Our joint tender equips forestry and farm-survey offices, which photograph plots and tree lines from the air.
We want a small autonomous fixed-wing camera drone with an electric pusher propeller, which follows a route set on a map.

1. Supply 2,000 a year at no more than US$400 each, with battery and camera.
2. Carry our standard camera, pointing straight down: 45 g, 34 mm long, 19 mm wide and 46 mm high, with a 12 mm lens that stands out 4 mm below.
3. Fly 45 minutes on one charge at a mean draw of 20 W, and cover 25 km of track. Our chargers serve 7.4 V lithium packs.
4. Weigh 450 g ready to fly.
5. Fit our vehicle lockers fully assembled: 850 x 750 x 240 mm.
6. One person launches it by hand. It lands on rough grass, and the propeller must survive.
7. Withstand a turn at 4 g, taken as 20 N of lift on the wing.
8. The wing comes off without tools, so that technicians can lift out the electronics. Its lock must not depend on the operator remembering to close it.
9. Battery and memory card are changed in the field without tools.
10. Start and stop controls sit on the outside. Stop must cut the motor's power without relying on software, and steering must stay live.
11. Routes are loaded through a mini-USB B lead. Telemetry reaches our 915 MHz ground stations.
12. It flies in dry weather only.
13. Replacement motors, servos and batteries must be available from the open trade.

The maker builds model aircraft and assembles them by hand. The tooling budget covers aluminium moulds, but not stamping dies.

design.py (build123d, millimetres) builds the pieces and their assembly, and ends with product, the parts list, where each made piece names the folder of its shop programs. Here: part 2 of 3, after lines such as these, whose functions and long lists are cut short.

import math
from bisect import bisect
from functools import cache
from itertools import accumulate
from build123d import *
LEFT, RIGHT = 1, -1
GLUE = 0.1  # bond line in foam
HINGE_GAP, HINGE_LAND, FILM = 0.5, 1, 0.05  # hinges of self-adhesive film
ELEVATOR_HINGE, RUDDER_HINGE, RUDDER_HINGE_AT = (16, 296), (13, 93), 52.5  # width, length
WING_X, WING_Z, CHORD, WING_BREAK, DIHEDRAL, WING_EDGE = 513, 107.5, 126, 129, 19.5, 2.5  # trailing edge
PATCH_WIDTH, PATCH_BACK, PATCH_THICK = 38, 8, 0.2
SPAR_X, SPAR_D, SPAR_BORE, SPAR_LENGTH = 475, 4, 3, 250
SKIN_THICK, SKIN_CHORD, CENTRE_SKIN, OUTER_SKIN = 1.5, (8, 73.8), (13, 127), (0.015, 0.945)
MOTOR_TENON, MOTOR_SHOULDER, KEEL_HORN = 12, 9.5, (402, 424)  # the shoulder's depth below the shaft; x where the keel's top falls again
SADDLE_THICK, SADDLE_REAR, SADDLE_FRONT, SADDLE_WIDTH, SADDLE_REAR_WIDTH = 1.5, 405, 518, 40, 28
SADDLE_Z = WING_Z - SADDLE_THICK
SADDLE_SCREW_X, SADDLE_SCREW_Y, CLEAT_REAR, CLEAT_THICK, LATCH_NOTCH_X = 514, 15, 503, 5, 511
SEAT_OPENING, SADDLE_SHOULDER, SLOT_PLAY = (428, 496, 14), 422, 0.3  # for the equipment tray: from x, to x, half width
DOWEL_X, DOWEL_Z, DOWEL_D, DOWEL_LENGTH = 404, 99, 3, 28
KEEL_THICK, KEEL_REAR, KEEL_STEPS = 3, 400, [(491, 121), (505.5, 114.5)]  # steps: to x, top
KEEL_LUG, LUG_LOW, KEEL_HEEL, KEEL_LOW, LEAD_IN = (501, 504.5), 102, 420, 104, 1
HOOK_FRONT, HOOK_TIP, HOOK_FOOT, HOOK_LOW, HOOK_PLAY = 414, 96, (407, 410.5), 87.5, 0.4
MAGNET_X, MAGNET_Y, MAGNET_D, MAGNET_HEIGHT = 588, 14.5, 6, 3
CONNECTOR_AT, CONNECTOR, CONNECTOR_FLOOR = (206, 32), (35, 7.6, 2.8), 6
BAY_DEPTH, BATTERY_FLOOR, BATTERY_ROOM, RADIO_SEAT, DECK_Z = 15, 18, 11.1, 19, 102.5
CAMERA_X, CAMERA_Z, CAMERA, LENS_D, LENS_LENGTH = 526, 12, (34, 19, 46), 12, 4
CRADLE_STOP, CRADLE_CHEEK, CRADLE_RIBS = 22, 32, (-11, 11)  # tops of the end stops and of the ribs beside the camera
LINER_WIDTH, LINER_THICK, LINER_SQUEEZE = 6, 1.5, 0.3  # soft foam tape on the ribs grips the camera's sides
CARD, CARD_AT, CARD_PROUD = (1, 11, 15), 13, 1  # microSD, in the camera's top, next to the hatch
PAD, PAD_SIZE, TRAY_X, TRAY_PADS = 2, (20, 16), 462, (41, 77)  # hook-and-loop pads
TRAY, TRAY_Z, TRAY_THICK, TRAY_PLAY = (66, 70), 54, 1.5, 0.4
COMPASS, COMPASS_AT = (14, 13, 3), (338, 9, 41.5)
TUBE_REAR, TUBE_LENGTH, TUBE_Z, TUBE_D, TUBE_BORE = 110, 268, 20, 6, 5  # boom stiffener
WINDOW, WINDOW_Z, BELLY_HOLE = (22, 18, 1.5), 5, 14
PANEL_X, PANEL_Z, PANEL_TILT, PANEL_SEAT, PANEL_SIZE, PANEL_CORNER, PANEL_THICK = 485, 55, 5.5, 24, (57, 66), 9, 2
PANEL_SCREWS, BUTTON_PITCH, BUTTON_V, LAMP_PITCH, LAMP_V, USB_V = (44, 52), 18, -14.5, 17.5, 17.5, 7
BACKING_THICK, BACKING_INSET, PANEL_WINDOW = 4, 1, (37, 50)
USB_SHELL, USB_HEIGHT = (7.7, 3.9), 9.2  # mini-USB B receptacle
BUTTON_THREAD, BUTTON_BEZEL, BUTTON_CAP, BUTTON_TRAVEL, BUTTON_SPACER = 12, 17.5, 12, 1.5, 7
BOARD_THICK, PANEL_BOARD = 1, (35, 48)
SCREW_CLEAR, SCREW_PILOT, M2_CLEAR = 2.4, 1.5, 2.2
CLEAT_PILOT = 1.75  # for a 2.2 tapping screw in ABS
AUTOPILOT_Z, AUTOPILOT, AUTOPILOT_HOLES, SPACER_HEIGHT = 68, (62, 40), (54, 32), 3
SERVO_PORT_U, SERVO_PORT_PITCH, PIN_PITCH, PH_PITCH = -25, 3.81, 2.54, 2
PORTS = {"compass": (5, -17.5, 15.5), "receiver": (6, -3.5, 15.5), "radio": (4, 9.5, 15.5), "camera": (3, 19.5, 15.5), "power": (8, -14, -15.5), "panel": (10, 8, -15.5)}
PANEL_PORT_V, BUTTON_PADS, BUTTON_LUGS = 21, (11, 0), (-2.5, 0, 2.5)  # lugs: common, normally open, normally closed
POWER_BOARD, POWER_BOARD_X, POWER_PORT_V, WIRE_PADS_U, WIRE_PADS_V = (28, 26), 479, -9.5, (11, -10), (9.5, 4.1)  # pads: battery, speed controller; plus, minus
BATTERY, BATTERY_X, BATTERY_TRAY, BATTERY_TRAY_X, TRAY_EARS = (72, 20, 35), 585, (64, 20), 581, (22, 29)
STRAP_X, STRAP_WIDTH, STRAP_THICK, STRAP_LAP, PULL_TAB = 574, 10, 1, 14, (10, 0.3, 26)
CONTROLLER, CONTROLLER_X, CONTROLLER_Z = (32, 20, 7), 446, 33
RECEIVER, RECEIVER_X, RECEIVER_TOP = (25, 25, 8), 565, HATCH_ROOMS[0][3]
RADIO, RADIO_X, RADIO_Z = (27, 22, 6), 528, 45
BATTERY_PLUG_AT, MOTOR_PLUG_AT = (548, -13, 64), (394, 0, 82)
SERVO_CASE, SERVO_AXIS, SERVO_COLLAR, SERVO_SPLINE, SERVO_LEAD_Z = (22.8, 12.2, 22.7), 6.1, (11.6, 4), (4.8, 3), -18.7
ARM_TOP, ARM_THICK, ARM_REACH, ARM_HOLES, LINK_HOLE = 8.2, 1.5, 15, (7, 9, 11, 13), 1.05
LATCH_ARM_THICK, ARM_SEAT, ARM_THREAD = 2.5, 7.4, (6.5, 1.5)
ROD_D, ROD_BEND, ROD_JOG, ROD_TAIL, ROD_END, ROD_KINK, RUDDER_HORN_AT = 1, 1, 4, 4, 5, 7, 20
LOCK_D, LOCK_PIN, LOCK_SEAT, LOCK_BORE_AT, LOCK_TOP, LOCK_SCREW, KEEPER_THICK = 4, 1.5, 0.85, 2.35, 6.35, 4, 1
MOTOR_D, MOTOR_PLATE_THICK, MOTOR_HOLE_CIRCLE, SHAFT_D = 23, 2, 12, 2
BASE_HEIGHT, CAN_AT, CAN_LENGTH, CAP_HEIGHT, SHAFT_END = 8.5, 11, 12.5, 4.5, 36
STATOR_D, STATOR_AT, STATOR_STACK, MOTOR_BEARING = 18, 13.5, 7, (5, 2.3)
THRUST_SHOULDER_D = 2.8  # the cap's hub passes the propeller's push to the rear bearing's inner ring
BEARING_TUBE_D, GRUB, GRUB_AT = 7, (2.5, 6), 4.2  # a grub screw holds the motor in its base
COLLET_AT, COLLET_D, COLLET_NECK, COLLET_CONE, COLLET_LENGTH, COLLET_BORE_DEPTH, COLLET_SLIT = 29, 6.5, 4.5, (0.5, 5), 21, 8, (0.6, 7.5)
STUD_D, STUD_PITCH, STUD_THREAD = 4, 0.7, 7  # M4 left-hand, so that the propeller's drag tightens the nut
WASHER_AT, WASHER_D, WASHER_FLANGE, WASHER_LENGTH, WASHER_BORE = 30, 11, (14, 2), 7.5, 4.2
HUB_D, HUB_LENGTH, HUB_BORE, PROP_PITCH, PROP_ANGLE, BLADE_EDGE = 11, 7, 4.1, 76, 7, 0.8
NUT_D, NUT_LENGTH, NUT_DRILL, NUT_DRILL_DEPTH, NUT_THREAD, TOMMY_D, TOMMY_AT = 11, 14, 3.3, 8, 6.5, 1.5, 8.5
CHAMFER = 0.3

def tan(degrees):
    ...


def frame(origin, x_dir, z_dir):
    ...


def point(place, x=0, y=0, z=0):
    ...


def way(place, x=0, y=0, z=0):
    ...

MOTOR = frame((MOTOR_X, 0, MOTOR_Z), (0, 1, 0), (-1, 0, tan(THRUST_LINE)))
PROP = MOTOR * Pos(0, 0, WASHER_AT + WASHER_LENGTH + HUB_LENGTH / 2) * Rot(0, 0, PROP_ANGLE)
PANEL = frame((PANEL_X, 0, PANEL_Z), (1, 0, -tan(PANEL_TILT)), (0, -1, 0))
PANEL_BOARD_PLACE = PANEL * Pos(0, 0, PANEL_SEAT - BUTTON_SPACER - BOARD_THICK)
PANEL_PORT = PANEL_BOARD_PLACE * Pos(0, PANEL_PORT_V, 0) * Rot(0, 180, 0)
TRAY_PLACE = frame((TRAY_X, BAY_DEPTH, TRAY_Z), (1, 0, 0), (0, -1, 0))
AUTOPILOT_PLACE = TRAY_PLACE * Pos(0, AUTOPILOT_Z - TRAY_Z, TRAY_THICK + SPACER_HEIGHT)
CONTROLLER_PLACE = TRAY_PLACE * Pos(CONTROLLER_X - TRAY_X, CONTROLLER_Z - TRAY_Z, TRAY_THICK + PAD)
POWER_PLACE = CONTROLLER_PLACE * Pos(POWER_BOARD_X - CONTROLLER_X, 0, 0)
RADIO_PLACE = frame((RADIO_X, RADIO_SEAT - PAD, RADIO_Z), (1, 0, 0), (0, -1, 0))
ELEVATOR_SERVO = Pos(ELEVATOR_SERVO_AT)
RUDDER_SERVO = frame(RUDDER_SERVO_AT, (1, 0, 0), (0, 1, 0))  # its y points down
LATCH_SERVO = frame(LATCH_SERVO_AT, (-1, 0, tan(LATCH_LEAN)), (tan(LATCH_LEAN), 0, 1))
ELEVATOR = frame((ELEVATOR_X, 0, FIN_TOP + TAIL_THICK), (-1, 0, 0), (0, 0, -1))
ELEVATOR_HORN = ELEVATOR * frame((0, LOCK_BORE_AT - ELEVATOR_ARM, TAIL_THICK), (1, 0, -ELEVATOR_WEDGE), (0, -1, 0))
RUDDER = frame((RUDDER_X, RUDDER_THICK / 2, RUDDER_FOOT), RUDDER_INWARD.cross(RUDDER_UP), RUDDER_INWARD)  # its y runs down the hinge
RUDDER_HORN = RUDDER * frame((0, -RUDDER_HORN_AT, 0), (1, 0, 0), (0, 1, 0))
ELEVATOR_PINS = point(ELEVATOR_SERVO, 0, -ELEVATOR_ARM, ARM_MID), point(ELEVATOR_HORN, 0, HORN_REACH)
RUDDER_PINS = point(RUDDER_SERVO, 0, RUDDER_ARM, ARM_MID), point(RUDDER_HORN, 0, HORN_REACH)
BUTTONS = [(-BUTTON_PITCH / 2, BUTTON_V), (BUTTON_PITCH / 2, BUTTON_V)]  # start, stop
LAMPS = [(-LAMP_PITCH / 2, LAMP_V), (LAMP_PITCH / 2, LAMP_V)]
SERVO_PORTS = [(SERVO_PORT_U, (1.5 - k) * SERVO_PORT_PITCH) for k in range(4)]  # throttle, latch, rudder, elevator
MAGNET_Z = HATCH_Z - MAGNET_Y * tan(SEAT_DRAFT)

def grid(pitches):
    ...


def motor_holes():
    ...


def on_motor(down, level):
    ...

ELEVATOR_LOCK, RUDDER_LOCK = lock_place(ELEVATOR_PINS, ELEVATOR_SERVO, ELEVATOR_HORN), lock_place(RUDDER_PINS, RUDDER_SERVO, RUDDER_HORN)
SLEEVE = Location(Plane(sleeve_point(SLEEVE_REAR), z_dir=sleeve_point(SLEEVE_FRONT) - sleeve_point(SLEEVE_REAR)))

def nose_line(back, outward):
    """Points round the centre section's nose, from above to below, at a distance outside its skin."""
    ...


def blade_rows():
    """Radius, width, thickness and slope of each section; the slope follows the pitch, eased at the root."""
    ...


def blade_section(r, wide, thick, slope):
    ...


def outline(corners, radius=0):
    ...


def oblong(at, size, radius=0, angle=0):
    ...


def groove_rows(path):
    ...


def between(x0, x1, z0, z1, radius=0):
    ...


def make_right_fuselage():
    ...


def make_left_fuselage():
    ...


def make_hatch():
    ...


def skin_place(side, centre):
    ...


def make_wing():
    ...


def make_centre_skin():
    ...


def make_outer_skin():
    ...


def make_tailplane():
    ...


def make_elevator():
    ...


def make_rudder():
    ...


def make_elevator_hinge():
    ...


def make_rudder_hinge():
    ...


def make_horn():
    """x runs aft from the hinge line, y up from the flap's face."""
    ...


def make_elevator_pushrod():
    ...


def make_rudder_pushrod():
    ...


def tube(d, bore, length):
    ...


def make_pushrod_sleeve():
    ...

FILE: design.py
# ---------------------------------------------------------------- flat pieces

def make_saddle_plate():
    slot, notch = KEEL_THICK / 2 + SLOT_PLAY, SERVO_CASE[1] / 2 + SLOT_PLAY
    half = [(KEEL_HEEL + SLOT_PLAY, slot), (SADDLE_REAR, slot), (SADDLE_REAR, SADDLE_REAR_WIDTH / 2), (SADDLE_SHOULDER, SADDLE_WIDTH / 2),
            (SADDLE_FRONT, SADDLE_WIDTH / 2), (SADDLE_FRONT, notch), (LATCH_NOTCH_X + 2, notch)]
    with BuildPart() as plate:
        with BuildSketch() as plan:
            add(outline([*half, *((x, -y) for x, y in half[::-1])]))
            fillet(plan.vertices().filter_by(lambda v: abs(v.Y) > notch + 1), 4)
            add(between(*SEAT_OPENING[:2], -SEAT_OPENING[2], SEAT_OPENING[2], 2), mode=Mode.SUBTRACT)
            add(between(KEEL_LUG[0] - SLOT_PLAY, KEEL_LUG[1] + SLOT_PLAY, -slot, slot), mode=Mode.SUBTRACT)
            with Locations((SADDLE_SCREW_X, SADDLE_SCREW_Y), (SADDLE_SCREW_X, -SADDLE_SCREW_Y)):
                Circle(SCREW_CLEAR / 2, mode=Mode.SUBTRACT)
        extrude(amount=SADDLE_THICK)
    return plate.part


def make_saddle_cleat():
    with BuildPart() as cleat:
        with BuildSketch():
            add(oblong(((CLEAT_REAR + SADDLE_FRONT) / 2, 0), (SADDLE_FRONT - CLEAT_REAR, SADDLE_WIDTH), 4))
            with Locations((LATCH_NOTCH_X, 0)):
                Rectangle(20, SERVO_CASE[1] + 0.6, align=(Align.MIN, Align.CENTER), mode=Mode.SUBTRACT)
            with Locations((KEEL_LUG[1] + 2 * SLOT_PLAY, 0)):
                Rectangle(10, KEEL_THICK + 4 * SLOT_PLAY, align=(Align.MAX, Align.CENTER), mode=Mode.SUBTRACT)  # for the keel's lug
            with Locations((SADDLE_SCREW_X, SADDLE_SCREW_Y), (SADDLE_SCREW_X, -SADDLE_SCREW_Y)):
                Circle(CLEAT_PILOT / 2, mode=Mode.SUBTRACT)
        extrude(amount=CLEAT_THICK)
    return cleat.part


def keel_outline(corners):
    """Straights from under the wing's nose aft and round to above it, closed by the nose's own curve."""
    neck, low = KEEL_STEPS[1]
    nose = [(p.X, p.Z) for p in nose_line(WING_X - neck, -GLUE)]
    nose = [nose[round(k * (len(nose) - 1) / 10)] for k in range(11)]
    with BuildSketch() as sketch:
        with BuildLine():
            Polyline(nose[-1], (KEEL_LUG[1], nose[-1][1]), *corners, (nose[0][0], low), nose[0])
            for k in range(0, 10, 2):
                ThreePointArc(*nose[k:k + 3])
        make_face()
    return sketch.face()


def make_wing_keel():
    """The wing's centre rib: carries the motor's plate, hooks round the dowel, bears on the spar, sits in the saddle's slots, and takes the latch on its nose.

    The hook's foot is a ramp: a wing that is laid on level and unhooked slides forward off the dowel, and its lug keeps it too high for the latch.
    """
    (body, top), (_, low) = KEEL_STEPS
    sole, end = WING_Z + GLUE, MOTOR_PLATE_THICK - GLUE
    lug = [(KEEL_LUG[1], LUG_LOW + LEAD_IN), (KEEL_LUG[1] - LEAD_IN, LUG_LOW), (KEEL_LUG[0] + LEAD_IN, LUG_LOW), (KEEL_LUG[0], sole)]
    heel = [(KEEL_HEEL, sole), (KEEL_HEEL, KEEL_LOW + LEAD_IN), (KEEL_HEEL - LEAD_IN, KEEL_LOW)]
    hook = [(HOOK_FRONT, KEEL_LOW), (HOOK_FOOT[1], HOOK_LOW), (HOOK_FOOT[0], HOOK_LOW), (KEEL_REAR, HOOK_TIP), (KEEL_REAR, top - 4)]
    tenon = [on_motor(MOTOR_SHOULDER, 0), *(on_motor(side * MOTOR_TENON / 2, level) for side, level in ((1, 0), (1, end), (-1, end), (-1, 0)))]
    back = [(KEEL_HORN[0], tenon[-1][1]), (KEEL_HORN[1], top), (body, top), (body, low)]
    with BuildPart() as keel:
        with BuildSketch():
            add(keel_outline([*lug, *heel, *hook, *tenon, *back]))
            with Locations((DOWEL_X - 5, DOWEL_Z)):
                SlotCenterToCenter(10, DOWEL_D + HOOK_PLAY, mode=Mode.SUBTRACT)
            with Locations((SPAR_X, WING_Z + SKIN_THICK + (SPAR_D - GLUE) / 2 - 5)):
                SlotCenterToCenter(10, SPAR_D + GLUE, rotation=90, mode=Mode.SUBTRACT)
        extrude(amount=KEEL_THICK, dir=(0, 0, 1))
    return keel.part


def make_keel_cheek():
    """One on each side of the keel's nose widens the hard seat under the latch"""
    (body, _), (_, low) = KEEL_STEPS
    with BuildPart() as cheek:
        extrude(keel_outline([(KEEL_LUG[0], WING_Z + GLUE), (body, WING_Z + GLUE), (body, low)]), amount=KEEL_THICK, dir=(0, 0, 1))
    return cheek.part


def make_motor_plate():
    with BuildPart() as plate:
        with BuildSketch():
            Circle(MOTOR_D / 2)
            Rectangle(KEEL_THICK + 2 * GLUE, MOTOR_TENON + 2 * GLUE, mode=Mode.SUBTRACT)
            with Locations(*motor_holes()):
                Circle(M2_CLEAR / 2, mode=Mode.SUBTRACT)
        extrude(amount=MOTOR_PLATE_THICK)
    return plate.part


def make_equipment_tray():
    with BuildPart() as tray:
        with BuildSketch():
            RectangleRounded(*TRAY, 6)
            with Locations((0, AUTOPILOT_Z - TRAY_Z)):
                with GridLocations(*AUTOPILOT_HOLES, 2, 2):
                    Circle(M2_CLEAR / 2, mode=Mode.SUBTRACT)
                with GridLocations(38, 0, 2, 1):
                    RectangleRounded(16, 24, 4, mode=Mode.SUBTRACT)  # lightening holes
        extrude(amount=TRAY_THICK)
    return tray.part


def make_battery_tray():
    with BuildPart() as tray:
        with BuildSketch():
            RectangleRounded(*BATTERY_TRAY, 3)
            with Locations((STRAP_X - BATTERY_TRAY_X, 0)):
                RectangleRounded(*TRAY_EARS, 3)
                with GridLocations(0, BATTERY[1] + TRAY_THICK, 1, 2):
                    Rectangle(STRAP_WIDTH + 1, TRAY_THICK, mode=Mode.SUBTRACT)  # for the strap
            with Locations((14, 0)):
                SlotOverall(18, 10, mode=Mode.SUBTRACT)  # lightening hole
        extrude(amount=TRAY_THICK)
    return tray.part


def make_camera_window():
    with BuildPart() as window:
        with BuildSketch():
            RectangleRounded(*WINDOW[:2], 2)
        extrude(amount=WINDOW[2])
    return window.part


def usb_outline(more):
    wide, high = USB_SHELL[0] / 2 + more, USB_SHELL[1] / 2 + more
    half = [(wide - 0.7, -high), (wide - 0.7, -0.3), (wide, 0.4), (wide, high)]
    return outline([*half, *((-u, v) for u, v in half[::-1])], 0.3)


def make_panel():
    with BuildPart() as panel:
        with BuildSketch():
            RectangleRounded(*PANEL_SIZE, PANEL_CORNER)
            with GridLocations(*PANEL_SCREWS, 2, 2):
                Circle(SCREW_CLEAR / 2, mode=Mode.SUBTRACT)
            with Locations(*BUTTONS):
                Circle(BUTTON_THREAD / 2 + 0.1, mode=Mode.SUBTRACT)
            with Locations(*LAMPS):
                Circle(1.65, mode=Mode.SUBTRACT)
            with Locations((0, USB_V)):
                add(usb_outline(0.25), mode=Mode.SUBTRACT)
        extrude(amount=PANEL_THICK)
    return panel.part


def make_panel_backing():
    with BuildPart() as backing:
        with BuildSketch():
            RectangleRounded(*(v - 2 * BACKING_INSET for v in PANEL_SIZE), PANEL_CORNER - BACKING_INSET)
            RectangleRounded(*PANEL_WINDOW, 4, mode=Mode.SUBTRACT)
            with GridLocations(*PANEL_SCREWS, 2, 2):
                Circle(SCREW_PILOT / 2, mode=Mode.SUBTRACT)
        extrude(amount=BACKING_THICK)
    return backing.part


def make_panel_board():
    with BuildPart() as board:
        with BuildSketch():
            RectangleRounded(*PANEL_BOARD, 4)
            with Locations(*BUTTONS):
                Circle(BUTTON_THREAD / 2 + 0.1, mode=Mode.SUBTRACT)
        extrude(amount=BOARD_THICK)
    return board.part


def make_autopilot_board():
    with BuildPart() as board:
        with BuildSketch():
            RectangleRounded(*AUTOPILOT, 3)
            with GridLocations(*AUTOPILOT_HOLES, 2, 2):
                Circle(M2_CLEAR / 2, mode=Mode.SUBTRACT)
        extrude(amount=BOARD_THICK)
    return board.part


def make_power_board():
    with BuildPart() as board:
        with BuildSketch():
            RectangleRounded(*POWER_BOARD, 2)
        extrude(amount=BOARD_THICK)
    return board.part


# ---------------------------------------------------------------- propeller and adapter

def turned(profile):
    """A body of revolution about z from its corners (radius, z)."""
    with BuildPart() as part:
        with BuildSketch(Plane.XZ):
            add(outline(profile))
        revolve(axis=Axis.Z)
    return part.part


def drill_point(d):
    return d / 2 / tan(59)


def cone_radius(z):
    """The collet's cone, z from its slit end."""
    return COLLET_D / 2 - (COLLET_D - COLLET_NECK) / 2 * (z - COLLET_CONE[0]) / (COLLET_CONE[1] - COLLET_CONE[0])


def make_propeller():
    """5 x 3 inch, clockwise seen from behind; z points aft."""
    blade = Solid.make_loft([blade_section(*row) for row in blade_rows()])
    with BuildPart() as propeller:
        Cylinder(HUB_D / 2, HUB_LENGTH)
        with PolarLocations(0, 2):
            add(blade)
        Hole(HUB_BORE / 2)
    return propeller.part


def make_collet():
    with BuildPart() as collet:
        with BuildSketch(Plane.XZ):
            Polygon((0, COLLET_BORE_DEPTH + drill_point(SHAFT_D)), (SHAFT_D / 2, COLLET_BORE_DEPTH), (SHAFT_D / 2, 0), (COLLET_D / 2, 0), (COLLET_D / 2, COLLET_CONE[0]),
                    (COLLET_NECK / 2, COLLET_CONE[1]), (STUD_D / 2, COLLET_CONE[1] + 1), (STUD_D / 2, COLLET_LENGTH - 0.5), (STUD_D / 2 - 0.5, COLLET_LENGTH), (0, COLLET_LENGTH), align=None)
        revolve(axis=Axis.Z)
        Box(2 * COLLET_D, COLLET_SLIT[0], 2 * COLLET_SLIT[1], mode=Mode.SUBTRACT)
    return collet.part


def make_drive_washer():
    mouth, step = cone_radius(WASHER_AT - COLLET_AT), WASHER_LENGTH - WASHER_FLANGE[1]
    throat = (mouth - WASHER_BORE / 2) / (cone_radius(0) - cone_radius(1))
    with BuildPart() as washer:
        with BuildSketch(Plane.XZ):
            Polygon((mouth, 0), (WASHER_D / 2 - CHAMFER, 0), (WASHER_D / 2, CHAMFER), (WASHER_D / 2, step - 1), (WASHER_FLANGE[0] / 2, step), (WASHER_FLANGE[0] / 2, WASHER_LENGTH),
                    (WASHER_BORE / 2, WASHER_LENGTH), (WASHER_BORE / 2, throat), align=None)
        revolve(axis=Axis.Z)
    return washer.part


def make_spinner_nut():
    with BuildPart() as nut:
        with BuildSketch(Plane.XZ):
            with BuildLine():
                Polyline((0, NUT_LENGTH), (0, NUT_DRILL_DEPTH + drill_point(NUT_DRILL)), (NUT_DRILL / 2, NUT_DRILL_DEPTH), (NUT_DRILL / 2, NUT_THREAD), (STUD_D / 2, NUT_THREAD),
                         (STUD_D / 2, 0), (NUT_D / 2, 0), (NUT_D / 2, NUT_LENGTH - NUT_D / 2))
                RadiusArc((NUT_D / 2, NUT_LENGTH - NUT_D / 2), (0, NUT_LENGTH), -NUT_D / 2)
            make_face()
        revolve(axis=Axis.Z)
        with Locations((0, 0, TOMMY_AT)):
            Cylinder(TOMMY_D / 2, 2 * NUT_D, rotation=(90, 0, 0), mode=Mode.SUBTRACT)  # for a tommy bar
    return nut.part


# ---------------------------------------------------------------- bought: motor, about the pylon's rear face

BEARING_LEVELS = MOTOR_PLATE_THICK + 2, STATOR_AT + STATOR_STACK - MOTOR_BEARING[1]
GRUB_PLACE = Pos(BEARING_TUBE_D / 2 + GRUB[1], 0, GRUB_AT) * Rot(0, 90, 0)


def make_motor_base():
    foot, top, rim, bore = MOTOR_PLATE_THICK, MOTOR_PLATE_THICK + BASE_HEIGHT, MOTOR_D / 2, BEARING_TUBE_D / 2
    with BuildPart() as base:
        add(turned([(bore, foot), (rim - 1.5, foot), (rim, foot + 2), (rim, top), (rim - 1, top), (rim - 1, foot + 4), (bore + 1, foot + 4), (bore + 1, foot + 7), (bore, foot + 7)]))
        with Locations(GRUB_PLACE):
            Cylinder(GRUB[0] / 2, 2 * GRUB[1] + 2, mode=Mode.SUBTRACT)
        with Locations((0, 0, foot)):
            with PolarLocations(rim, 4, 45):
                Box(6, 8, 8, mode=Mode.SUBTRACT)  # cooling windows
            with Locations(*motor_holes()):
                Cylinder(1, 8, mode=Mode.SUBTRACT)
    return base.part


def make_motor_bearing_tube():
    seat, rim, low, high = MOTOR_BEARING[0] / 2, BEARING_TUBE_D / 2, BEARING_LEVELS[0] + MOTOR_BEARING[1], BEARING_LEVELS[1]
    return turned([(seat, MOTOR_PLATE_THICK), (rim, MOTOR_PLATE_THICK), (rim, high + MOTOR_BEARING[1]), (seat, high + MOTOR_BEARING[1]),
                   (seat, high), (seat - 0.5, high), (seat - 0.5, low), (seat, low)])


def make_motor_grub_screw():
    with BuildPart() as grub:
        Cylinder(GRUB[0] / 2, GRUB[1], align=(Align.CENTER, Align.CENTER, Align.MAX))
        with BuildSketch():
            RegularPolygon(0.65, 6, major_radius=False)
        extrude(amount=-2, mode=Mode.SUBTRACT)
    return grub.part


def make_motor_stator():
    with BuildPart() as stator:
        with BuildSketch(Plane.XY.offset(STATOR_AT)):
            Circle(STATOR_D / 2)
            Circle(BEARING_TUBE_D / 2, mode=Mode.SUBTRACT)
            with PolarLocations(STATOR_D / 2 - 2, 12, 15):
                Rectangle(4.4, 0.6, mode=Mode.SUBTRACT)
        extrude(amount=STATOR_STACK)
        with Locations((0, 0, STATOR_AT + STATOR_STACK / 2)):
            with PolarLocations(6.5, 12):
                Box(3, 2, STATOR_STACK + 3)  # coils
    return stator.part


def make_motor_bearing():
    return tube(MOTOR_BEARING[0], SHAFT_D, MOTOR_BEARING[1])


def make_motor_can():
    with BuildPart() as can:
        with Locations((0, 0, CAN_AT)):
            add(tube(MOTOR_D, MOTOR_D - 2, CAN_LENGTH))
        with BuildSketch(Plane.XY.offset(STATOR_AT)):
            with PolarLocations(MOTOR_D / 2 - 1.5, 14):
                Rectangle(1.4, 3.2)  # magnets
        extrude(amount=STATOR_STACK)
    return can.part


def make_motor_cap():
    low, rim, seat = CAN_AT + CAN_LENGTH, MOTOR_D / 2, BEARING_LEVELS[1] + MOTOR_BEARING[1]
    with BuildPart() as cap:
        add(turned([(SHAFT_D / 2, seat), (THRUST_SHOULDER_D / 2, seat), (3, low - 1), (3, low + 1.5), (rim - 2, low + 1), (rim - 1, low), (rim, low), (rim, low + 1),
                    (rim - 3, low + CAP_HEIGHT - 1), (4, low + CAP_HEIGHT), (SHAFT_D / 2, low + CAP_HEIGHT)]))
        with Locations((0, 0, low)):
            with PolarLocations(6.2, 5):
                Cylinder(1.8, 4 * CAP_HEIGHT, mode=Mode.SUBTRACT)
    return cap.part


def make_motor_shaft():
    clip, end = BEARING_LEVELS[0] - 0.1, SHAFT_END
    return turned([(0, clip - 1.4), (SHAFT_D / 2, clip - 1.4), (SHAFT_D / 2, clip - 0.4), (1.8, clip - 0.4), (1.8, clip), (SHAFT_D / 2, clip),
                   (SHAFT_D / 2, end - CHAMFER), (SHAFT_D / 2 - CHAMFER, end), (0, end)])


# ---------------------------------------------------------------- bought: servos

ON_FLOOR = (Align.CENTER, Align.CENTER, Align.MIN)


def make_servo_case():
    length, wide, high = SERVO_CASE
    with BuildPart() as case:
        with BuildSketch():
            with Locations((SERVO_AXIS - length / 2, 0)):
                RectangleRounded(length, wide, 0.6)
        extrude(amount=-high)
        for level in (-8, 3 - high):  # seams between lid, middle and floor
            with BuildSketch(Plane.XY.offset(level)):
                with Locations((SERVO_AXIS - length / 2, 0)):
                    Rectangle(length + 1, wide + 1)
                    Rectangle(length - 0.5, wide - 0.5, mode=Mode.SUBTRACT)
            extrude(amount=0.25, mode=Mode.SUBTRACT)
        with BuildSketch():
            Circle(SERVO_COLLAR[0] / 2)
            with Locations((-SERVO_COLLAR[0] / 2 - 0.8, 0)):
                Circle(2.8)
        extrude(amount=SERVO_COLLAR[1])
        with Locations((0, 0, SERVO_COLLAR[1])):
            Hole(SERVO_SPLINE[0] / 2 + 0.05, 5)
    return case.part


def make_servo_output():
    with BuildPart() as output:
        with Locations((0, 0, SERVO_COLLAR[1] - 5)):
            Cylinder(SERVO_SPLINE[0] / 2, 5 + SERVO_SPLINE[1] - 0.5, align=ON_FLOOR)
        with Locations((0, 0, ARM_THREAD[1])):
            Cylinder(1, ARM_THREAD[0] - ARM_THREAD[1], align=ON_FLOOR, mode=Mode.SUBTRACT)
    return output.part


def make_servo_arm(thick=ARM_THICK):
    hub, foot, top = SERVO_SPLINE[0] / 2 + 1.2, SERVO_COLLAR[1] + 0.5, ARM_TOP - ARM_THICK + thick
    with BuildPart() as arm:
        with Locations((0, 0, foot)):
            Cylinder(hub, top - foot, align=ON_FLOOR)
        with BuildSketch(Plane.XY.offset(ARM_TOP - ARM_THICK)):
            Polygon((2.6, 0), (1.7, ARM_REACH - 1.7), (-1.7, ARM_REACH - 1.7), (-2.6, 0), align=None)
            with Locations((0, ARM_REACH - 1.7)):
                Circle(1.7)
            with Locations(*[(0, reach) for reach in ARM_HOLES]):
                Circle(LINK_HOLE / 2, mode=Mode.SUBTRACT)
        extrude(amount=thick)
        with Locations((0, 0, foot)):
            Cylinder(SERVO_SPLINE[0] / 2, SERVO_SPLINE[1] - 1, align=ON_FLOOR, mode=Mode.SUBTRACT)
        with Locations((0, 0, top)):
            CounterBoreHole(M2_CLEAR / 2, 2.1, top - ARM_SEAT, top - foot)
    return arm.part


def make_pushrod_connector():
    tip = -LOCK_SEAT - KEEPER_THICK - 0.5
    with BuildPart() as lock:
        add(turned([(0, tip), (LOCK_PIN / 2 - CHAMFER, tip), (LOCK_PIN / 2, tip + CHAMFER), (LOCK_PIN / 2, LOCK_SEAT), (LOCK_D / 2, LOCK_SEAT), (LOCK_D / 2, LOCK_TOP),
                    (1, LOCK_TOP), (1, LOCK_BORE_AT), (0, LOCK_BORE_AT)]))
        with Locations((0, 0, LOCK_BORE_AT)):
            Cylinder(LINK_HOLE / 2, 2 * LOCK_D, rotation=(0, 90, 0), mode=Mode.SUBTRACT)
    return lock.part


# ---------------------------------------------------------------- bought: panel parts, electronics, small parts

def block(size, radius=0):
    with BuildPart() as part:
        Box(*size, align=ON_FLOOR)
        if radius:
            fillet(part.edges().filter_by(Axis.X), radius)
    return part.part


def make_button_body():
    """The panel's face is z = 0."""
    with BuildPart() as body:
        add(turned([(0, -17), (5, -17), (5, -13.5), (BUTTON_THREAD / 2, -13.5), (BUTTON_THREAD / 2, 0), (BUTTON_BEZEL / 2, 0), (BUTTON_BEZEL / 2, 1.5),
                    (BUTTON_BEZEL / 2 - 1.5, 4), (BUTTON_CAP / 2 + 0.1, 4), (BUTTON_CAP / 2 + 0.1, 0.5), (0, 0.5)]))
        with Locations(*[(lug, 0, -20) for lug in BUTTON_LUGS]):
            Box(0.5, 2.5, 3, align=ON_FLOOR)  # solder lugs
    return body.part


def make_button_cap():
    with BuildPart() as cap:
        with Locations((0, 0, 0.5 + BUTTON_TRAVEL)):
            Cylinder(BUTTON_CAP / 2, 4.5, align=ON_FLOOR)
        fillet(cap.edges().sort_by(Axis.Z)[-1], 2.2)
    return cap.part


def hexagon_nut(across, bore, high):
    with BuildPart() as nut:
        with BuildSketch():
            RegularPolygon(across / 2, 6, major_radius=False, rotation=30)
            Circle(bore / 2, mode=Mode.SUBTRACT)
        extrude(amount=high)
    return nut.part


def make_button_nut():
    return hexagon_nut(14, BUTTON_THREAD, 2)


def make_button_spacer():
    return tube(15, BUTTON_THREAD + 0.2, BUTTON_SPACER)


def make_usb_socket():
    with BuildPart() as socket:
        with BuildSketch():
            add(usb_outline(0))
        extrude(amount=USB_HEIGHT)
        with BuildSketch(Plane.XY.offset(USB_HEIGHT)):
            add(usb_outline(-0.4))
        extrude(amount=-6, mode=Mode.SUBTRACT)
    return socket.part


def make_usb_insulator():
    with BuildPart() as insulator:
        with BuildSketch(Plane.XY.offset(USB_HEIGHT - 6)):
            add(usb_outline(-0.4))
        extrude(amount=3)
        with Locations((0, 0.4, USB_HEIGHT - 3)):
            Box(5, 1.2, 2.4, align=ON_FLOOR)
    return insulator.part


def make_lamp():
    """3 mm lamp on a 5 mm stand-off."""
    with BuildPart() as lamp:
        Cylinder(1.9, 5, align=ON_FLOOR)
        Cylinder(1.5, 9.5, align=ON_FLOOR)
        fillet(lamp.edges().sort_by(Axis.Z)[-1], 1.4)
    return lamp.part


def port_length(pins):
    return (pins - 1) * PH_PITCH + 3.9


def make_port(pins):
    """Upright JST PH socket."""
    with BuildPart() as socket:
        Box(port_length(pins), 4.5, 6, align=ON_FLOOR)
        with Locations((0, 0, 1.5)):
            Box(port_length(pins) - 1, 3.5, 5, align=ON_FLOOR, mode=Mode.SUBTRACT)
            with Locations((0, 2, 0)):
                Box(2, 1, 5, align=ON_FLOOR, mode=Mode.SUBTRACT)  # keyway
    return socket.part


def make_plug(pins):
    with BuildPart() as plug:
        with Locations((0, 0, 1.5)):
            Box(port_length(pins) - 0.95, 3.5, 4.5, align=ON_FLOOR)  # held by friction
            with Locations((0, 2, 0)):
                Box(1.8, 0.5, 4.5, align=ON_FLOOR)
        with Locations((0, 0, 6)):
            Box(port_length(pins), 4.5, 2, align=ON_FLOOR)
    return plug.part


def make_servo_header():
    with BuildPart() as header:
        Box(3 * PIN_PITCH, PIN_PITCH, 2.5, align=ON_FLOOR)
        with GridLocations(PIN_PITCH, 0, 3, 1):
            Box(0.64, 0.64, 8.5, align=ON_FLOOR)
    return header.part


def make_servo_plug():
    with BuildPart() as plug:
        with Locations((0, 0, 2.5)):
            Box(3 * PIN_PITCH, PIN_PITCH, 14, align=ON_FLOOR)
            with GridLocations(PIN_PITCH, 0, 3, 1):
                Box(0.6, 0.6, 6.5, align=ON_FLOOR, mode=Mode.SUBTRACT)  # sprung contacts
    return plug.part


def make_camera():
    with BuildPart() as camera:
        Box(*CAMERA, align=ON_FLOOR)
        fillet(camera.edges().filter_by(Axis.Y), 3)
        Cylinder(LENS_D / 2, LENS_LENGTH, align=(Align.CENTER, Align.CENTER, Align.MAX))
        with Locations((0, 0, -LENS_LENGTH)):
            Cylinder(LENS_D / 2 - 2, 1, mode=Mode.SUBTRACT)
        with Locations((CARD_AT, 0, CAMERA[2] + CARD_PROUD - CARD[2])):
            Box(CARD[0] - 0.04, *CARD[1:], align=ON_FLOOR, mode=Mode.SUBTRACT)  # sprung contacts hold the card
    return camera.part


def make_receiver():
    with BuildPart() as receiver:
        Box(RECEIVER[0], RECEIVER[1], RECEIVER[2] / 2, align=ON_FLOOR)
        Box(18, 18, RECEIVER[2], align=ON_FLOOR)  # patch aerial
    return receiver.part


def folded_tape(wide, high, width=STRAP_WIDTH, thick=STRAP_THICK):
    """A U about its inner floor."""
    with BuildPart() as tape:
        with BuildSketch(Plane.YZ) as section:
            with Locations((0, -thick)):
                Rectangle(wide + 2 * thick, high + thick, align=(Align.CENTER, Align.MIN))
            fillet(section.vertices().group_by(Axis.Y)[0], thick)
            Rectangle(wide, high, align=(Align.CENTER, Align.MIN), mode=Mode.SUBTRACT)
        extrude(amount=width / 2, both=True)
    return tape.part


def make_battery_strap():
    return folded_tape(BATTERY[1], BATTERY[2] + TRAY_THICK)


def make_battery_strap_flap():
    return folded_tape(BATTERY[1] + 2 * STRAP_THICK, STRAP_LAP)


def make_cradle_liner():
    return folded_tape(CAMERA[1] - 2 * LINER_SQUEEZE, CRADLE_CHEEK - CAMERA_Z, LINER_WIDTH, LINER_THICK)

def make_leading_edge_patch():
    inner, outer = nose_line(PATCH_BACK, 0), nose_line(PATCH_BACK, PATCH_THICK)
    with BuildPart() as patch:
        section = Face(Wire([Edge.make_spline(inner), Edge.make_line(inner[-1], outer[-1]), Edge.make_spline(outer[::-1]), Edge.make_line(outer[0], inner[0])]))
        extrude(section, amount=PATCH_WIDTH / 2, both=True)
    return patch.part


def pan_screw(d, length, head, high, tip):
    with BuildPart() as screw:
        Cylinder(head / 2, high, align=ON_FLOOR)
        fillet(screw.edges().sort_by(Axis.Z)[-1], high / 2)
        add(turned([(0, -length), (tip[0] / 2, -length), (d / 2, tip[1] - length), (d / 2, 0), (0, 0)]))
        with Locations((0, 0, high)):
            Box(head / 2, 0.5, 2, mode=Mode.SUBTRACT)
            Box(0.5, head / 2, 2, mode=Mode.SUBTRACT)
    return screw.part


def make_tapping_screw(length):
    return pan_screw(2.2, length, 4.2, 1.8, (0.4, 1.8))


def make_m2_screw(length):
    return pan_screw(2, length, 4, 1.6, (1.5, 0.25))


# ---------------------------------------------------------------- the plane

def port_place(name):
    return AUTOPILOT_PLACE * Pos(*PORTS[name][1:], BOARD_THICK)


SERVO_PORT_PLACES = [AUTOPILOT_PLACE * Pos(*spot, BOARD_THICK) for spot in SERVO_PORTS]
BUTTON_PLACES = [PANEL * Pos(*spot, PANEL_SEAT + PANEL_THICK) for spot in BUTTONS]
AUTOPILOT_POSTS = [AUTOPILOT_PLACE * Pos(*spot, 0) for spot in grid(AUTOPILOT_HOLES)]
BATTERY_Z = BATTERY_FLOOR + TRAY_THICK
PAD_PLACES = [CONTROLLER_PLACE, POWER_PLACE, RADIO_PLACE, *(TRAY_PLACE * Pos(0, z - TRAY_Z, 0) for z in TRAY_PADS)]
POWER_PORT = POWER_PLACE * Pos(0, POWER_PORT_V, BOARD_THICK)
RECEIVER_PORT = frame((RECEIVER_X - RECEIVER[0] / 2, 0, RECEIVER_TOP - RECEIVER[2] + 2.25), (0, 1, 0), (-1, 0, 0))
COMPASS_PLACE = frame(COMPASS_AT, (1, 0, 0), (0, 1, 0))
LOCKS = ELEVATOR_LOCK, RUDDER_LOCK
TAB_PLACES = [Pos(BATTERY_X - 28, (BATTERY[1] + PULL_TAB[1]) / 2, 43), Pos(CAMERA_X + 10, -(CAMERA[1] + PULL_TAB[1]) / 2, 43)]  # battery, camera
CONNECTOR_PLACE = frame((CONNECTOR_AT[0], -CONNECTOR_FLOOR, CONNECTOR_AT[1]), (1, 0, 0), (0, -1, 0))

if __name__ == "__main__":
    right_fuselage, left_fuselage, hatch, wing = make_right_fuselage(), make_left_fuselage(), make_hatch(), make_wing()
    tailplane, elevator, rudder, horn = make_tailplane(), make_elevator(), make_rudder(), make_horn()
    servo_case, servo_output, servo_arm = make_servo_case(), make_servo_output(), make_servo_arm()
    button_body, button_cap, magnet = make_button_body(), make_button_cap(), tube(MAGNET_D, 0, MAGNET_HEIGHT)
    assembly = Compound(children=[
        Location() * left_fuselage,  # Left fuselage-1
        Location() * right_fuselage,  # Right fuselage-1
        Location() * hatch,  # Hatch-1
        *[Pos(MAGNET_X, side * MAGNET_Y, MAGNET_Z - low) * magnet for low in (MAGNET_HEIGHT, 0) for side in (LEFT, RIGHT)],  # Magnet
        Pos(TUBE_REAR, 0, TUBE_Z) * Rot(0, 90, 0) * tube(TUBE_D, TUBE_BORE, TUBE_LENGTH),  # Boom tube-1
        Pos(DOWEL_X, DOWEL_LENGTH / 2, DOWEL_Z) * Rot(90, 0, 0) * tube(DOWEL_D, 0, DOWEL_LENGTH),  # Wing dowel-1
        Pos(0, 0, SADDLE_Z - CLEAT_THICK) * make_saddle_cleat(),  # Saddle cleat-1
        Pos(0, 0, SADDLE_Z) * make_saddle_plate(),  # Saddle plate-1
        *[Pos(SADDLE_SCREW_X, side * SADDLE_SCREW_Y, WING_Z) * make_tapping_screw(6.5) for side in (LEFT, RIGHT)],  # Saddle screw
        Location() * wing,  # Wing-1
        Pos(SPAR_X, SPAR_LENGTH / 2, WING_Z + SKIN_THICK + SPAR_D / 2) * Rot(90, 0, 0) * tube(SPAR_D, SPAR_BORE, SPAR_LENGTH),  # Wing spar-1
        Pos(0, KEEL_THICK / 2, 0) * Rot(90, 0, 0) * make_wing_keel(),  # Wing keel-1
        *[Pos(0, (side + 0.5) * KEEL_THICK, 0) * Rot(90, 0, 0) * make_keel_cheek() for side in (LEFT, RIGHT)],  # Keel cheek
        *[skin_place(side, True) * make_centre_skin() for side in (LEFT, RIGHT)],  # Centre wing skin
        *[skin_place(side, False) * make_outer_skin() for side in (LEFT, RIGHT)],  # Outer wing skin
        Location() * make_leading_edge_patch(),  # Leading edge patch-1
        MOTOR * make_motor_plate(),  # Motor plate-1
        *[MOTOR * Pos(*spot, 0) * Rot(180, 0, 0) * make_m2_screw(5) for spot in motor_holes()],  # Motor screw, thread lock
        MOTOR * make_motor_base(),  # Motor base-1
        MOTOR * make_motor_bearing_tube(),  # Motor bearing tube-1
        MOTOR * GRUB_PLACE * make_motor_grub_screw(),  # Motor grub screw-1
        MOTOR * make_motor_stator(),  # Motor stator-1
        *[MOTOR * Pos(0, 0, level) * make_motor_bearing() for level in BEARING_LEVELS],  # Motor bearing
        MOTOR * make_motor_shaft(),  # Motor shaft-1
        MOTOR * make_motor_can(),  # Motor can-1
        MOTOR * make_motor_cap(),  # Motor cap-1
        MOTOR * Pos(0, 0, COLLET_AT) * make_collet(),  # Collet-1
        MOTOR * Pos(0, 0, WASHER_AT) * make_drive_washer(),  # Drive washer-1
        PROP * make_propeller(),  # Propeller-1
        PROP * Pos(0, 0, HUB_LENGTH / 2) * make_spinner_nut(),  # Spinner nut-1
        Location() * tailplane,  # Tailplane-1
        ELEVATOR * elevator,  # Elevator-1
        ELEVATOR * Pos(0, 0, -FILM) * make_elevator_hinge(),  # Elevator hinge-1
        RUDDER * rudder,  # Rudder-1
        RUDDER * Pos(0, -RUDDER_HINGE_AT, -FILM) * make_rudder_hinge(),  # Rudder hinge-1
        *[place * horn for place in (ELEVATOR_HORN, RUDDER_HORN)],  # Horn
        Pos(ELEVATOR_PINS[0]) * make_elevator_pushrod(),  # Elevator pushrod-1
        Pos(RUDDER_PINS[0]) * make_rudder_pushrod(),  # Rudder pushrod-1
        *[place * make_pushrod_connector() for place in LOCKS],  # Pushrod connector
        *[place * Pos(0, 0, -LOCK_SEAT - KEEPER_THICK) * tube(LOCK_D, LOCK_PIN - 0.04, KEEPER_THICK) for place in LOCKS],  # Connector keeper
        *[place * Pos(0, 0, LOCK_BORE_AT + ROD_D / 2 + LOCK_SCREW) * make_m2_screw(LOCK_SCREW) for place in LOCKS],  # Connector screw, thread lock
        SLEEVE * make_pushrod_sleeve(),  # Pushrod sleeve-1
        *[place * servo_case for place in (ELEVATOR_SERVO, RUDDER_SERVO)],  # Servo case
        LATCH_SERVO * servo_case,  # Latch servo case-1
        *[place * servo_output for place in (ELEVATOR_SERVO, RUDDER_SERVO)],  # Servo output
        LATCH_SERVO * servo_output,  # Latch servo output-1
        *[place * servo_arm for place in (ELEVATOR_SERVO * Rot(0, 0, 180), RUDDER_SERVO)],  # Servo arm
        LATCH_SERVO * Rot(0, 0, -90) * make_servo_arm(LATCH_ARM_THICK),  # Latch arm-1
        *[place * Pos(0, 0, ARM_SEAT) * make_m2_screw(5) for place in (ELEVATOR_SERVO, RUDDER_SERVO, LATCH_SERVO)],  # Arm screw
        CONNECTOR_PLACE * block(CONNECTOR, 0.8),  # Elevator lead connector-1
        PANEL * Pos(0, 0, PANEL_SEAT - BACKING_THICK) * make_panel_backing(),  # Panel backing-1
        PANEL * Pos(0, 0, PANEL_SEAT) * make_panel(),  # Panel-1
        *[PANEL * Pos(*spot, PANEL_SEAT + PANEL_THICK) * make_tapping_screw(6.5) for spot in grid(PANEL_SCREWS)],  # Panel screw
        *[place * button_body for place in BUTTON_PLACES],  # Button body
        BUTTON_PLACES[0] * button_cap,  # Start button-1
        BUTTON_PLACES[1] * button_cap,  # Stop button-1
        *[PANEL_BOARD_PLACE * Pos(*spot, BOARD_THICK) * make_button_spacer() for spot in BUTTONS],  # Button spacer
        *[PANEL_BOARD_PLACE * Pos(*spot, -2) * make_button_nut() for spot in BUTTONS],  # Button nut
        PANEL_BOARD_PLACE * make_panel_board(),  # Panel board-1
        PANEL_BOARD_PLACE * Pos(0, USB_V, BOARD_THICK) * make_usb_socket(),  # USB socket-1
        PANEL_BOARD_PLACE * Pos(0, USB_V, BOARD_THICK) * make_usb_insulator(),  # USB insulator-1
        *[PANEL_BOARD_PLACE * Pos(*spot, BOARD_THICK) * make_lamp() for spot in LAMPS],  # Status lamp
        TRAY_PLACE * make_equipment_tray(),  # Equipment tray-1
        AUTOPILOT_PLACE * make_autopilot_board(),  # Autopilot board-1
        *[post * Pos(0, 0, -SPACER_HEIGHT) * tube(4, M2_CLEAR, SPACER_HEIGHT) for post in AUTOPILOT_POSTS],  # Board spacer
        *[post * Pos(0, 0, BOARD_THICK) * make_m2_screw(8) for post in AUTOPILOT_POSTS],  # Board screw
        *[post * Pos(0, 0, -SPACER_HEIGHT - TRAY_THICK - 1.6) * hexagon_nut(4, 2, 1.6) for post in AUTOPILOT_POSTS],  # Board nut, thread lock
        *[place * make_servo_header() for place in SERVO_PORT_PLACES],  # Servo header
        *[place * make_servo_plug() for place in SERVO_PORT_PLACES],  # Servo plug
        *[place * make_port(10) for place in (port_place("panel"), PANEL_PORT)],  # Panel socket
        *[place * make_plug(10) for place in (port_place("panel"), PANEL_PORT)],  # Panel plug
        *[place * make_port(8) for place in (port_place("power"), POWER_PORT)],  # Power socket
        *[place * make_plug(8) for place in (port_place("power"), POWER_PORT)],  # Power plug
        *[place * make_port(6) for place in (port_place("receiver"), RECEIVER_PORT)],  # Receiver socket
        *[place * make_plug(6) for place in (port_place("receiver"), RECEIVER_PORT)],  # Receiver plug
        port_place("compass") * make_port(5),  # Compass socket-1
        port_place("compass") * make_plug(5),  # Compass plug-1
        port_place("radio") * make_port(4),  # Radio socket-1
        port_place("radio") * make_plug(4),  # Radio plug-1
        port_place("camera") * make_port(3),  # Camera socket-1
        port_place("camera") * make_plug(3),  # Camera plug-1
        POWER_PLACE * make_power_board(),  # Power board-1
        *[place * Pos(0, 0, -PAD) * block((*PAD_SIZE, PAD)) for place in PAD_PLACES],  # Mounting pad
        CONTROLLER_PLACE * block(CONTROLLER, 2.5),  # Speed controller-1
        RADIO_PLACE * block(RADIO, 1),  # Telemetry radio-1
        Pos(RECEIVER_X, 0, RECEIVER_TOP - RECEIVER[2]) * make_receiver(),  # GPS receiver-1
        COMPASS_PLACE * block(COMPASS, 0.8),  # Compass-1
        *[Pos(CAMERA_X + x, 0, CAMERA_Z) * make_cradle_liner() for x in CRADLE_RIBS],  # Cradle liner
        Pos(CAMERA_X, 0, CAMERA_Z) * make_camera(),  # Camera-1
        Pos(CAMERA_X + CARD_AT, 0, CAMERA_Z + CAMERA[2] + CARD_PROUD - CARD[2]) * block(CARD),  # Memory card-1
        Pos(CAMERA_X, 0, WINDOW_Z) * make_camera_window(),  # Camera window-1
        Pos(BATTERY_TRAY_X, 0, BATTERY_FLOOR) * make_battery_tray(),  # Battery tray-1
        Pos(BATTERY_X, 0, BATTERY_Z) * block(BATTERY, 2),  # Battery-1
        Pos(STRAP_X, 0, BATTERY_FLOOR) * make_battery_strap(),  # Battery strap-1
        Pos(STRAP_X, 0, BATTERY_Z + BATTERY[2]) * Rot(180, 0, 0) * make_battery_strap_flap(),  # Battery strap flap-1
        *[place * block(PULL_TAB) for place in TAB_PLACES],  # Pull tab
        Pos(BATTERY_PLUG_AT) * Rot(90, 0, 0) * Pos(0, 0, -2.6) * block((20, 10, 5.2), 2),  # Battery connector-1
        Pos(MOTOR_PLUG_AT) * Rot(0, 90, 0) * Pos(0, 0, -2.6) * block((16, 13, 5.2), 2),  # Motor connector-1
    ])

    def made(folder, material, finish, **more):
        return {"folder": folder, "material": material, "finish": finish, **more}

    def bought(name, material, finish, grams, **more):
        return {"bought": name, "material": material, "finish": finish, "grams": grams, **more}

    def thread(male, d, pitch, start, end, at=(0, 0), **more):
        return {"male": male, "d": d, "pitch": pitch, "from": [*at, start], "to": [*at, end], **more}

    def copies(name, count):
        return [f"{name}-{k + 1}" for k in range(count)]

    def put(names, side=None, travel=40):
        step = {"put": [names] if isinstance(names, str) else names}
        return step if side is None else {**step, "from": list(side), "travel": travel}

    def hinge(name, on, moves, at, axis, **more):
        return {"name": name, "type": "hinge", "on": on, "moves": moves, "at": list(at), "axis": list(axis), **more}

    def cable(d, finish, corners, starts_on="airframe"):
        """Straight runs between the corners, with bends of a good three diameters."""
        corners = [Vector(corner) for corner in corners]
        stops = [[starts_on, list(corners[0]), list((corners[1] - corners[0]).normalized())]]
        for before, corner, after in zip(corners, corners[1:], corners[2:]):
            came, goes = (corner - before).normalized(), (after - corner).normalized()
            short = max(3.3 * d * tan(came.get_angle(goes) / 2), 0.3 * min((corner - before).length, (after - corner).length))
            stops += [["airframe", list(corner - came * short), list(came)], ["airframe", list(corner + goes * short), list(goes)]]
        return {"d": d, "finish": finish, "through": [*stops, ["airframe", list(corners[-1]), list((corners[-1] - corners[-2]).normalized())]]}

    def three_cores(corners, d=0.7):
        """A servo's lead: ground, supply and signal, lying against each other."""
        corners, across, cores = [Vector(corner) for corner in corners], Vector(0.1, 1, 0.3), ([], [], [])
        for before, corner, after in zip([corners[0], *corners], corners, [*corners[1:], corners[-1]]):
            along = (after - before).normalized()
            across = (across - along * across.dot(along)).normalized()
            for k, core in enumerate(cores):
                core.append(corner + across.rotate(Axis((0, 0, 0), along), 120 * k) * 0.58 * d)
        return [cable(d, f"{colour} plastic", core) for colour, core in zip(("brown", "red", "orange"), cores)]

    def in_groove(path):
        return [(x, -floor - 0.8, z) for x, z, floor in groove_rows(path)[2:-1:2]]

    def into(place, top, rise):
        """The last two corners of a lead that enters a plug from above."""
        return [point(place, z=top + rise), point(place, z=top)]

    def wire_pad(u, v):
        return POWER_PLACE * Pos(u, v, BOARD_THICK)

    def servo_lead(place, length):
        return [point(place, SERVO_AXIS + k, 0, SERVO_LEAD_Z) for k in (0, length)]

    WHITE = "#f1f0ec plastic"
    OUTRUNNER = "brushless outrunner motor 1807, 2700 KV, 7.4 V, 10 A, shaft 2"
    SERVO = "hobby servo micro 9 g with potentiometer, plastic gears, 0.15 N m, ears cut off"
    METAL_SERVO = "hobby servo micro 13 g with potentiometer, metal gears and shaft, 0.18 N m, ears cut off"
    BUTTON = "panel push button 12 mm, momentary, changeover, 1 A"
    USB = "mini-USB B socket, upright"
    FORE, AFT, PORT, STARBOARD, UP, DOWN = (1, 0, 0), (-1, 0, 0), (0, 1, 0), (0, -1, 0), (0, 0, 1), (0, 0, -1)
    SHAFT, LATCH_AXIS, TO_HATCH = way(MOTOR, z=1), way(LATCH_SERVO, z=1), [[38, 0, 0], [0, 0, 90]]
    ROTOR = ["Motor shaft-1", "Motor can-1", "Motor cap-1"]
    STATOR = ["Motor base-1", "Motor bearing tube-1", "Motor grub screw-1", "Motor stator-1", *copies("Motor bearing", 2)]
    SKINS = [*copies("Centre wing skin", 2), *copies("Outer wing skin", 2)]
    PADDED = [("Equipment tray-1", "Speed controller-1"), ("Equipment tray-1", "Power board-1"), ("Left fuselage-1", "Telemetry radio-1"), *[("Left fuselage-1", "Equipment tray-1")] * 2]
    SOCKETS = [*copies("Servo header", 4), *(f"{name.title()} socket-1" for name in PORTS)]
    PLUGS = [*copies("Servo plug", 4), *(f"{name.title()} plug-1" for name in PORTS)]
    FAR_ENDS = {"Panel": "Panel board-1", "Power": "Power board-1", "Receiver": "GPS receiver-1"}  # leads that have a plug at each end
    LOCKED = [[f"{name}-{k}" for name in ("Pushrod connector", "Connector keeper", "Connector screw, thread lock")] for k in (1, 2)]

    product = {
        "name": "Fixed-wing pusher-propeller camera drone",
        "yearly": 2000,
        "pieces": {
            "Left fuselage": made("left_fuselage", "foam", WHITE),
            "Right fuselage": made("right_fuselage", "foam", WHITE),
            "Hatch": made("hatch", "foam", WHITE),
            "Wing": made("wing", "foam", WHITE),
            "Centre wing skin": made("centre_skin", "foam", WHITE),
            "Outer wing skin": made("outer_skin", "foam", WHITE),
            "Tailplane": made("tailplane", "foam", WHITE),
            "Elevator": made("elevator", "foam", WHITE),
            "Rudder": made("rudder", "foam", WHITE),
            "Elevator hinge": made("elevator_hinge", "PET", WHITE, flexible=True),
            "Rudder hinge": made("rudder_hinge", "PET", WHITE, flexible=True),
            "Horn": made("horn", "PA6", "white plastic"),
            "Elevator pushrod": made("elevator_pushrod", "stainless steel 304", "stainless steel"),
            "Rudder pushrod": made("rudder_pushrod", "stainless steel 304", "stainless steel", flexible=True),
            "Pushrod sleeve": made("pushrod_sleeve", "ABS", "white plastic"),
            "Saddle plate": made("saddle_plate", "ABS", "grey plastic"),
            "Saddle cleat": made("saddle_cleat", "ABS", "#55565a plastic"),
            "Wing keel": made("wing_keel", "plywood", "plywood"),
            "Motor plate": made("motor_plate", "plywood", "plywood"),
            "Keel cheek": made("keel_cheek", "plywood", "plywood"),
            "Equipment tray": made("equipment_tray", "plywood", "plywood"),
            "Battery tray": made("battery_tray", "plywood", "plywood"),
            "Panel backing": made("panel_backing", "plywood", "plywood"),
            "Panel": made("panel", "ABS", "#222226 plastic"),
            "Camera window": made("camera_window", "acrylic", "clear"),
            "Propeller": made("propeller", "PA6-GF30", "black plastic"),
            "Collet": made("collet", "aluminium 6061-T6", "aluminium", threads=[thread(True, STUD_D, STUD_PITCH, COLLET_LENGTH, COLLET_LENGTH - STUD_THREAD, left=True)]),
            "Drive washer": made("drive_washer", "aluminium 6061-T6", "polished aluminium"),
            "Spinner nut": made("spinner_nut", "aluminium 6061-T6", "polished aluminium", threads=[thread(False, STUD_D, STUD_PITCH, 0, NUT_THREAD, left=True)]),
            "Autopilot board": made("autopilot_board", "FR4", "green plastic"),
            "Panel board": made("panel_board", "FR4", "green plastic"),
            "Power board": made("power_board", "FR4", "green plastic"),
            "Motor base": bought(OUTRUNNER, "aluminium", "#a8232b paint", 2.8, threads=[thread(False, 2, 0.4, MOTOR_PLATE_THICK, MOTOR_PLATE_THICK + 4, spot) for spot in motor_holes()]),
            "Motor bearing tube": bought(OUTRUNNER, "aluminium", "aluminium", 0.5),
            "Motor grub screw": bought(OUTRUNNER, "steel", "blackened steel", 0.2),
            "Motor stator": bought(OUTRUNNER, "copper on silicon steel", "copper", 7.5),
            "Motor bearing": bought(OUTRUNNER, "steel", "steel", 0.2),
            "Motor shaft": bought(OUTRUNNER, "steel", "steel", 0.8),
            "Motor can": bought(OUTRUNNER, "steel with magnets", "chrome", 6.5),
            "Motor cap": bought(OUTRUNNER, "aluminium", "#a8232b paint", 1.8),
            "Servo case": bought(SERVO, "PC", "#3a69a6 plastic", 8.2),
            "Latch servo case": bought(METAL_SERVO, "PC", "black plastic", 11.5),
            "Latch servo output": bought(METAL_SERVO, "brass", "brass", 1.1, threads=[thread(False, 2, 0.4, *ARM_THREAD)]),
            "Servo output": bought(SERVO, "acetal", "white plastic", 0.4, threads=[thread(False, 2, 0.4, *ARM_THREAD)]),
            "Servo arm": bought(SERVO, "PA6", "white plastic", 0.3),
            "Latch arm": bought("heavy servo arm 15 long, 2.5 thick, for a 4.8 spline", "PA6-GF30", "white plastic", 0.4),
            "Pushrod connector": bought("screw-lock pushrod connector for 1 mm wire, pin 1.5", "aluminium", "aluminium", 0.2, threads=[thread(False, 2, 0.4, LOCK_TOP, LOCK_BORE_AT)]),
            "Connector keeper": bought("push-on retaining washer for a 1.5 pin, nylon", "PA6", "black plastic", 0.02),
            "Button body": bought(BUTTON, "PA6", "black plastic", 3, threads=[thread(True, BUTTON_THREAD, 0.75, 0, -13.5)]),
            "Start button": bought(BUTTON, "PA6", "#1f9478 plastic", 0.5),
            "Stop button": bought(BUTTON, "PA6", "#c22c40 plastic", 0.5),
            "Button nut": bought("panel nut M12 x 0.75, 14 across flats", "brass", "nickel", 1, threads=[thread(False, BUTTON_THREAD, 0.75, 0, 2)]),
            "Button spacer": bought("round spacer 15 x 12.2 x 7, nylon", "PA6", "white plastic", 0.5),
            "USB socket": bought(USB, "steel", "nickel", 0.9),
            "USB insulator": bought(USB, "PBT", "black plastic", 0.1),
            "Status lamp": bought("LED 3 mm, 2 V 10 mA, on a stand-off", "epoxy", "#6b6d70 plastic", 0.2),
            "Speed controller": bought("brushless speed controller 12 A, 2S, with low-voltage cut-off and no regulator", "FR4", "#c9a21c plastic", 9),
            "Battery": bought("lithium polymer battery pack 2S, 7.4 V, 2.2 Ah, 20 C, with protection and thermistor", "lithium polymer", "#2a4f9c plastic", 115),
            "Battery strap": bought("loop tape 10 x 95", "fabric", "black fabric", 0.6),
            "Battery strap flap": bought("hook tape 10 x 50", "fabric", "black fabric", 0.4),
            "Pull tab": bought("self-adhesive cloth pull tab 10 x 26", "fabric", "red fabric", 0.1),
            "Battery connector": bought("polarised plug and socket XT30, 15 A", "PA6", "yellow plastic", 2),
            "Motor connector": bought("three-pole plug and socket MR30, 15 A", "PA6", "yellow plastic", 3),
            "Elevator lead connector": bought("servo plug and socket, 3 poles, in shrink sleeve", "PA6", "black plastic", 1.5),
            "Camera": bought("camera module 1080p with card slot and serial trigger, 5 V 1 W", "ABS", "black plastic", 45),
            "Cradle liner": bought("self-adhesive soft foam tape 6 x 1.5 x 62, EVA", "foam", "black rubber", 0.05, flexible=True),
            "Memory card": bought("microSD card 32 GB", "epoxy", "black plastic", 0.3),
            "GPS receiver": bought("GPS receiver module 5 Hz with 18 mm patch aerial, 5 V 0.2 W", "FR4 and ceramic", "#c8b08a plastic", 10),
            "Compass": bought("three-axis compass module, I2C, 5 V 0.01 W, in shrink sleeve", "FR4", "white plastic", 1),
            "Telemetry radio": bought("telemetry radio module 915 MHz with wire aerial, 5 V 0.3 W", "FR4", "#1d5fa8 plastic", 6),
            "Mounting pad": bought("self-adhesive hook-and-loop pad 20 x 16 x 2", "fabric", "black fabric", 0.2),
            "Leading edge patch": bought("adhesive tape 38 wide, black", "PVC", "#2a2629 plastic", 0.2),
            "Wing spar": bought("pultruded carbon tube 4 x 3 x 250", "carbon fibre", "black plastic", 2.1),
            "Boom tube": bought("pultruded carbon tube 6 x 5 x 268", "carbon fibre", "black plastic", 3.6),
            "Wing dowel": bought("pultruded carbon rod 3 x 28", "carbon fibre", "black plastic", 0.3),
            "Servo header": bought("pin header 1x3, 2.54 mm pitch, straight, 3 A", "brass pins in PBT", "black plastic", 0.2),
            "Servo plug": bought("servo plug 3 poles, 3 A", "brass contacts in PA6", "black plastic", 0.4),
            **{f"{name.title()} {part}": bought(f"JST PH {part} {pins} poles, 2 A", "PA6", "white plastic", round(0.06 * pins, 1))
               for name, (pins, *_) in PORTS.items() for part in ("socket", "plug")},
            "Board spacer": bought("round spacer M2 x 3, bore 2.2, outside 4, nylon", "PA6", "white plastic", 0.03),
            "Magnet": {"bought": "MAGNET 6x3"},
            "Saddle screw": {"bought": "TAPPING 2.2x6.5"},
            "Panel screw": {"bought": "TAPPING 2.2x6.5"},
            "Connector screw, thread lock": {"bought": "ISO7045 M2x4"},
            "Arm screw": {"bought": "ISO7045 M2x5"},
            "Motor screw, thread lock": {"bought": "ISO7045 M2x5"},
            "Board screw": {"bought": "ISO7045 M2x8"},
            "Board nut, thread lock": {"bought": "ISO4032 M2"},
        },
        "bodies": {
            "airframe": ["Left fuselage-1"],  # with the wing, which only hook and latch hold, and which comes off
            "rotor": [*ROTOR, "Collet-1", "Drive washer-1", "Propeller-1", "Spinner nut-1"],
            "elevator": ["Elevator-1", "Horn-1"],
            "rudder": ["Rudder-1", "Horn-2"],
            "elevator arm": ["Servo output-1", "Servo arm-1", "Arm screw-1"],
            "rudder arm": ["Servo output-2", "Servo arm-2", "Arm screw-2"],
            "latch arm": ["Latch servo output-1", "Latch arm-1", "Arm screw-3"],
            "elevator rod": ["Elevator pushrod-1", *LOCKED[0]],
            "rudder rod": ["Rudder pushrod-1", *LOCKED[1]],
            "hatch": ["Hatch-1", "Magnet-3", "Magnet-4", "GPS receiver-1", "Receiver socket-2", "Receiver plug-2"],
            "start button": ["Start button-1"],
            "stop button": ["Stop button-1"],
        },
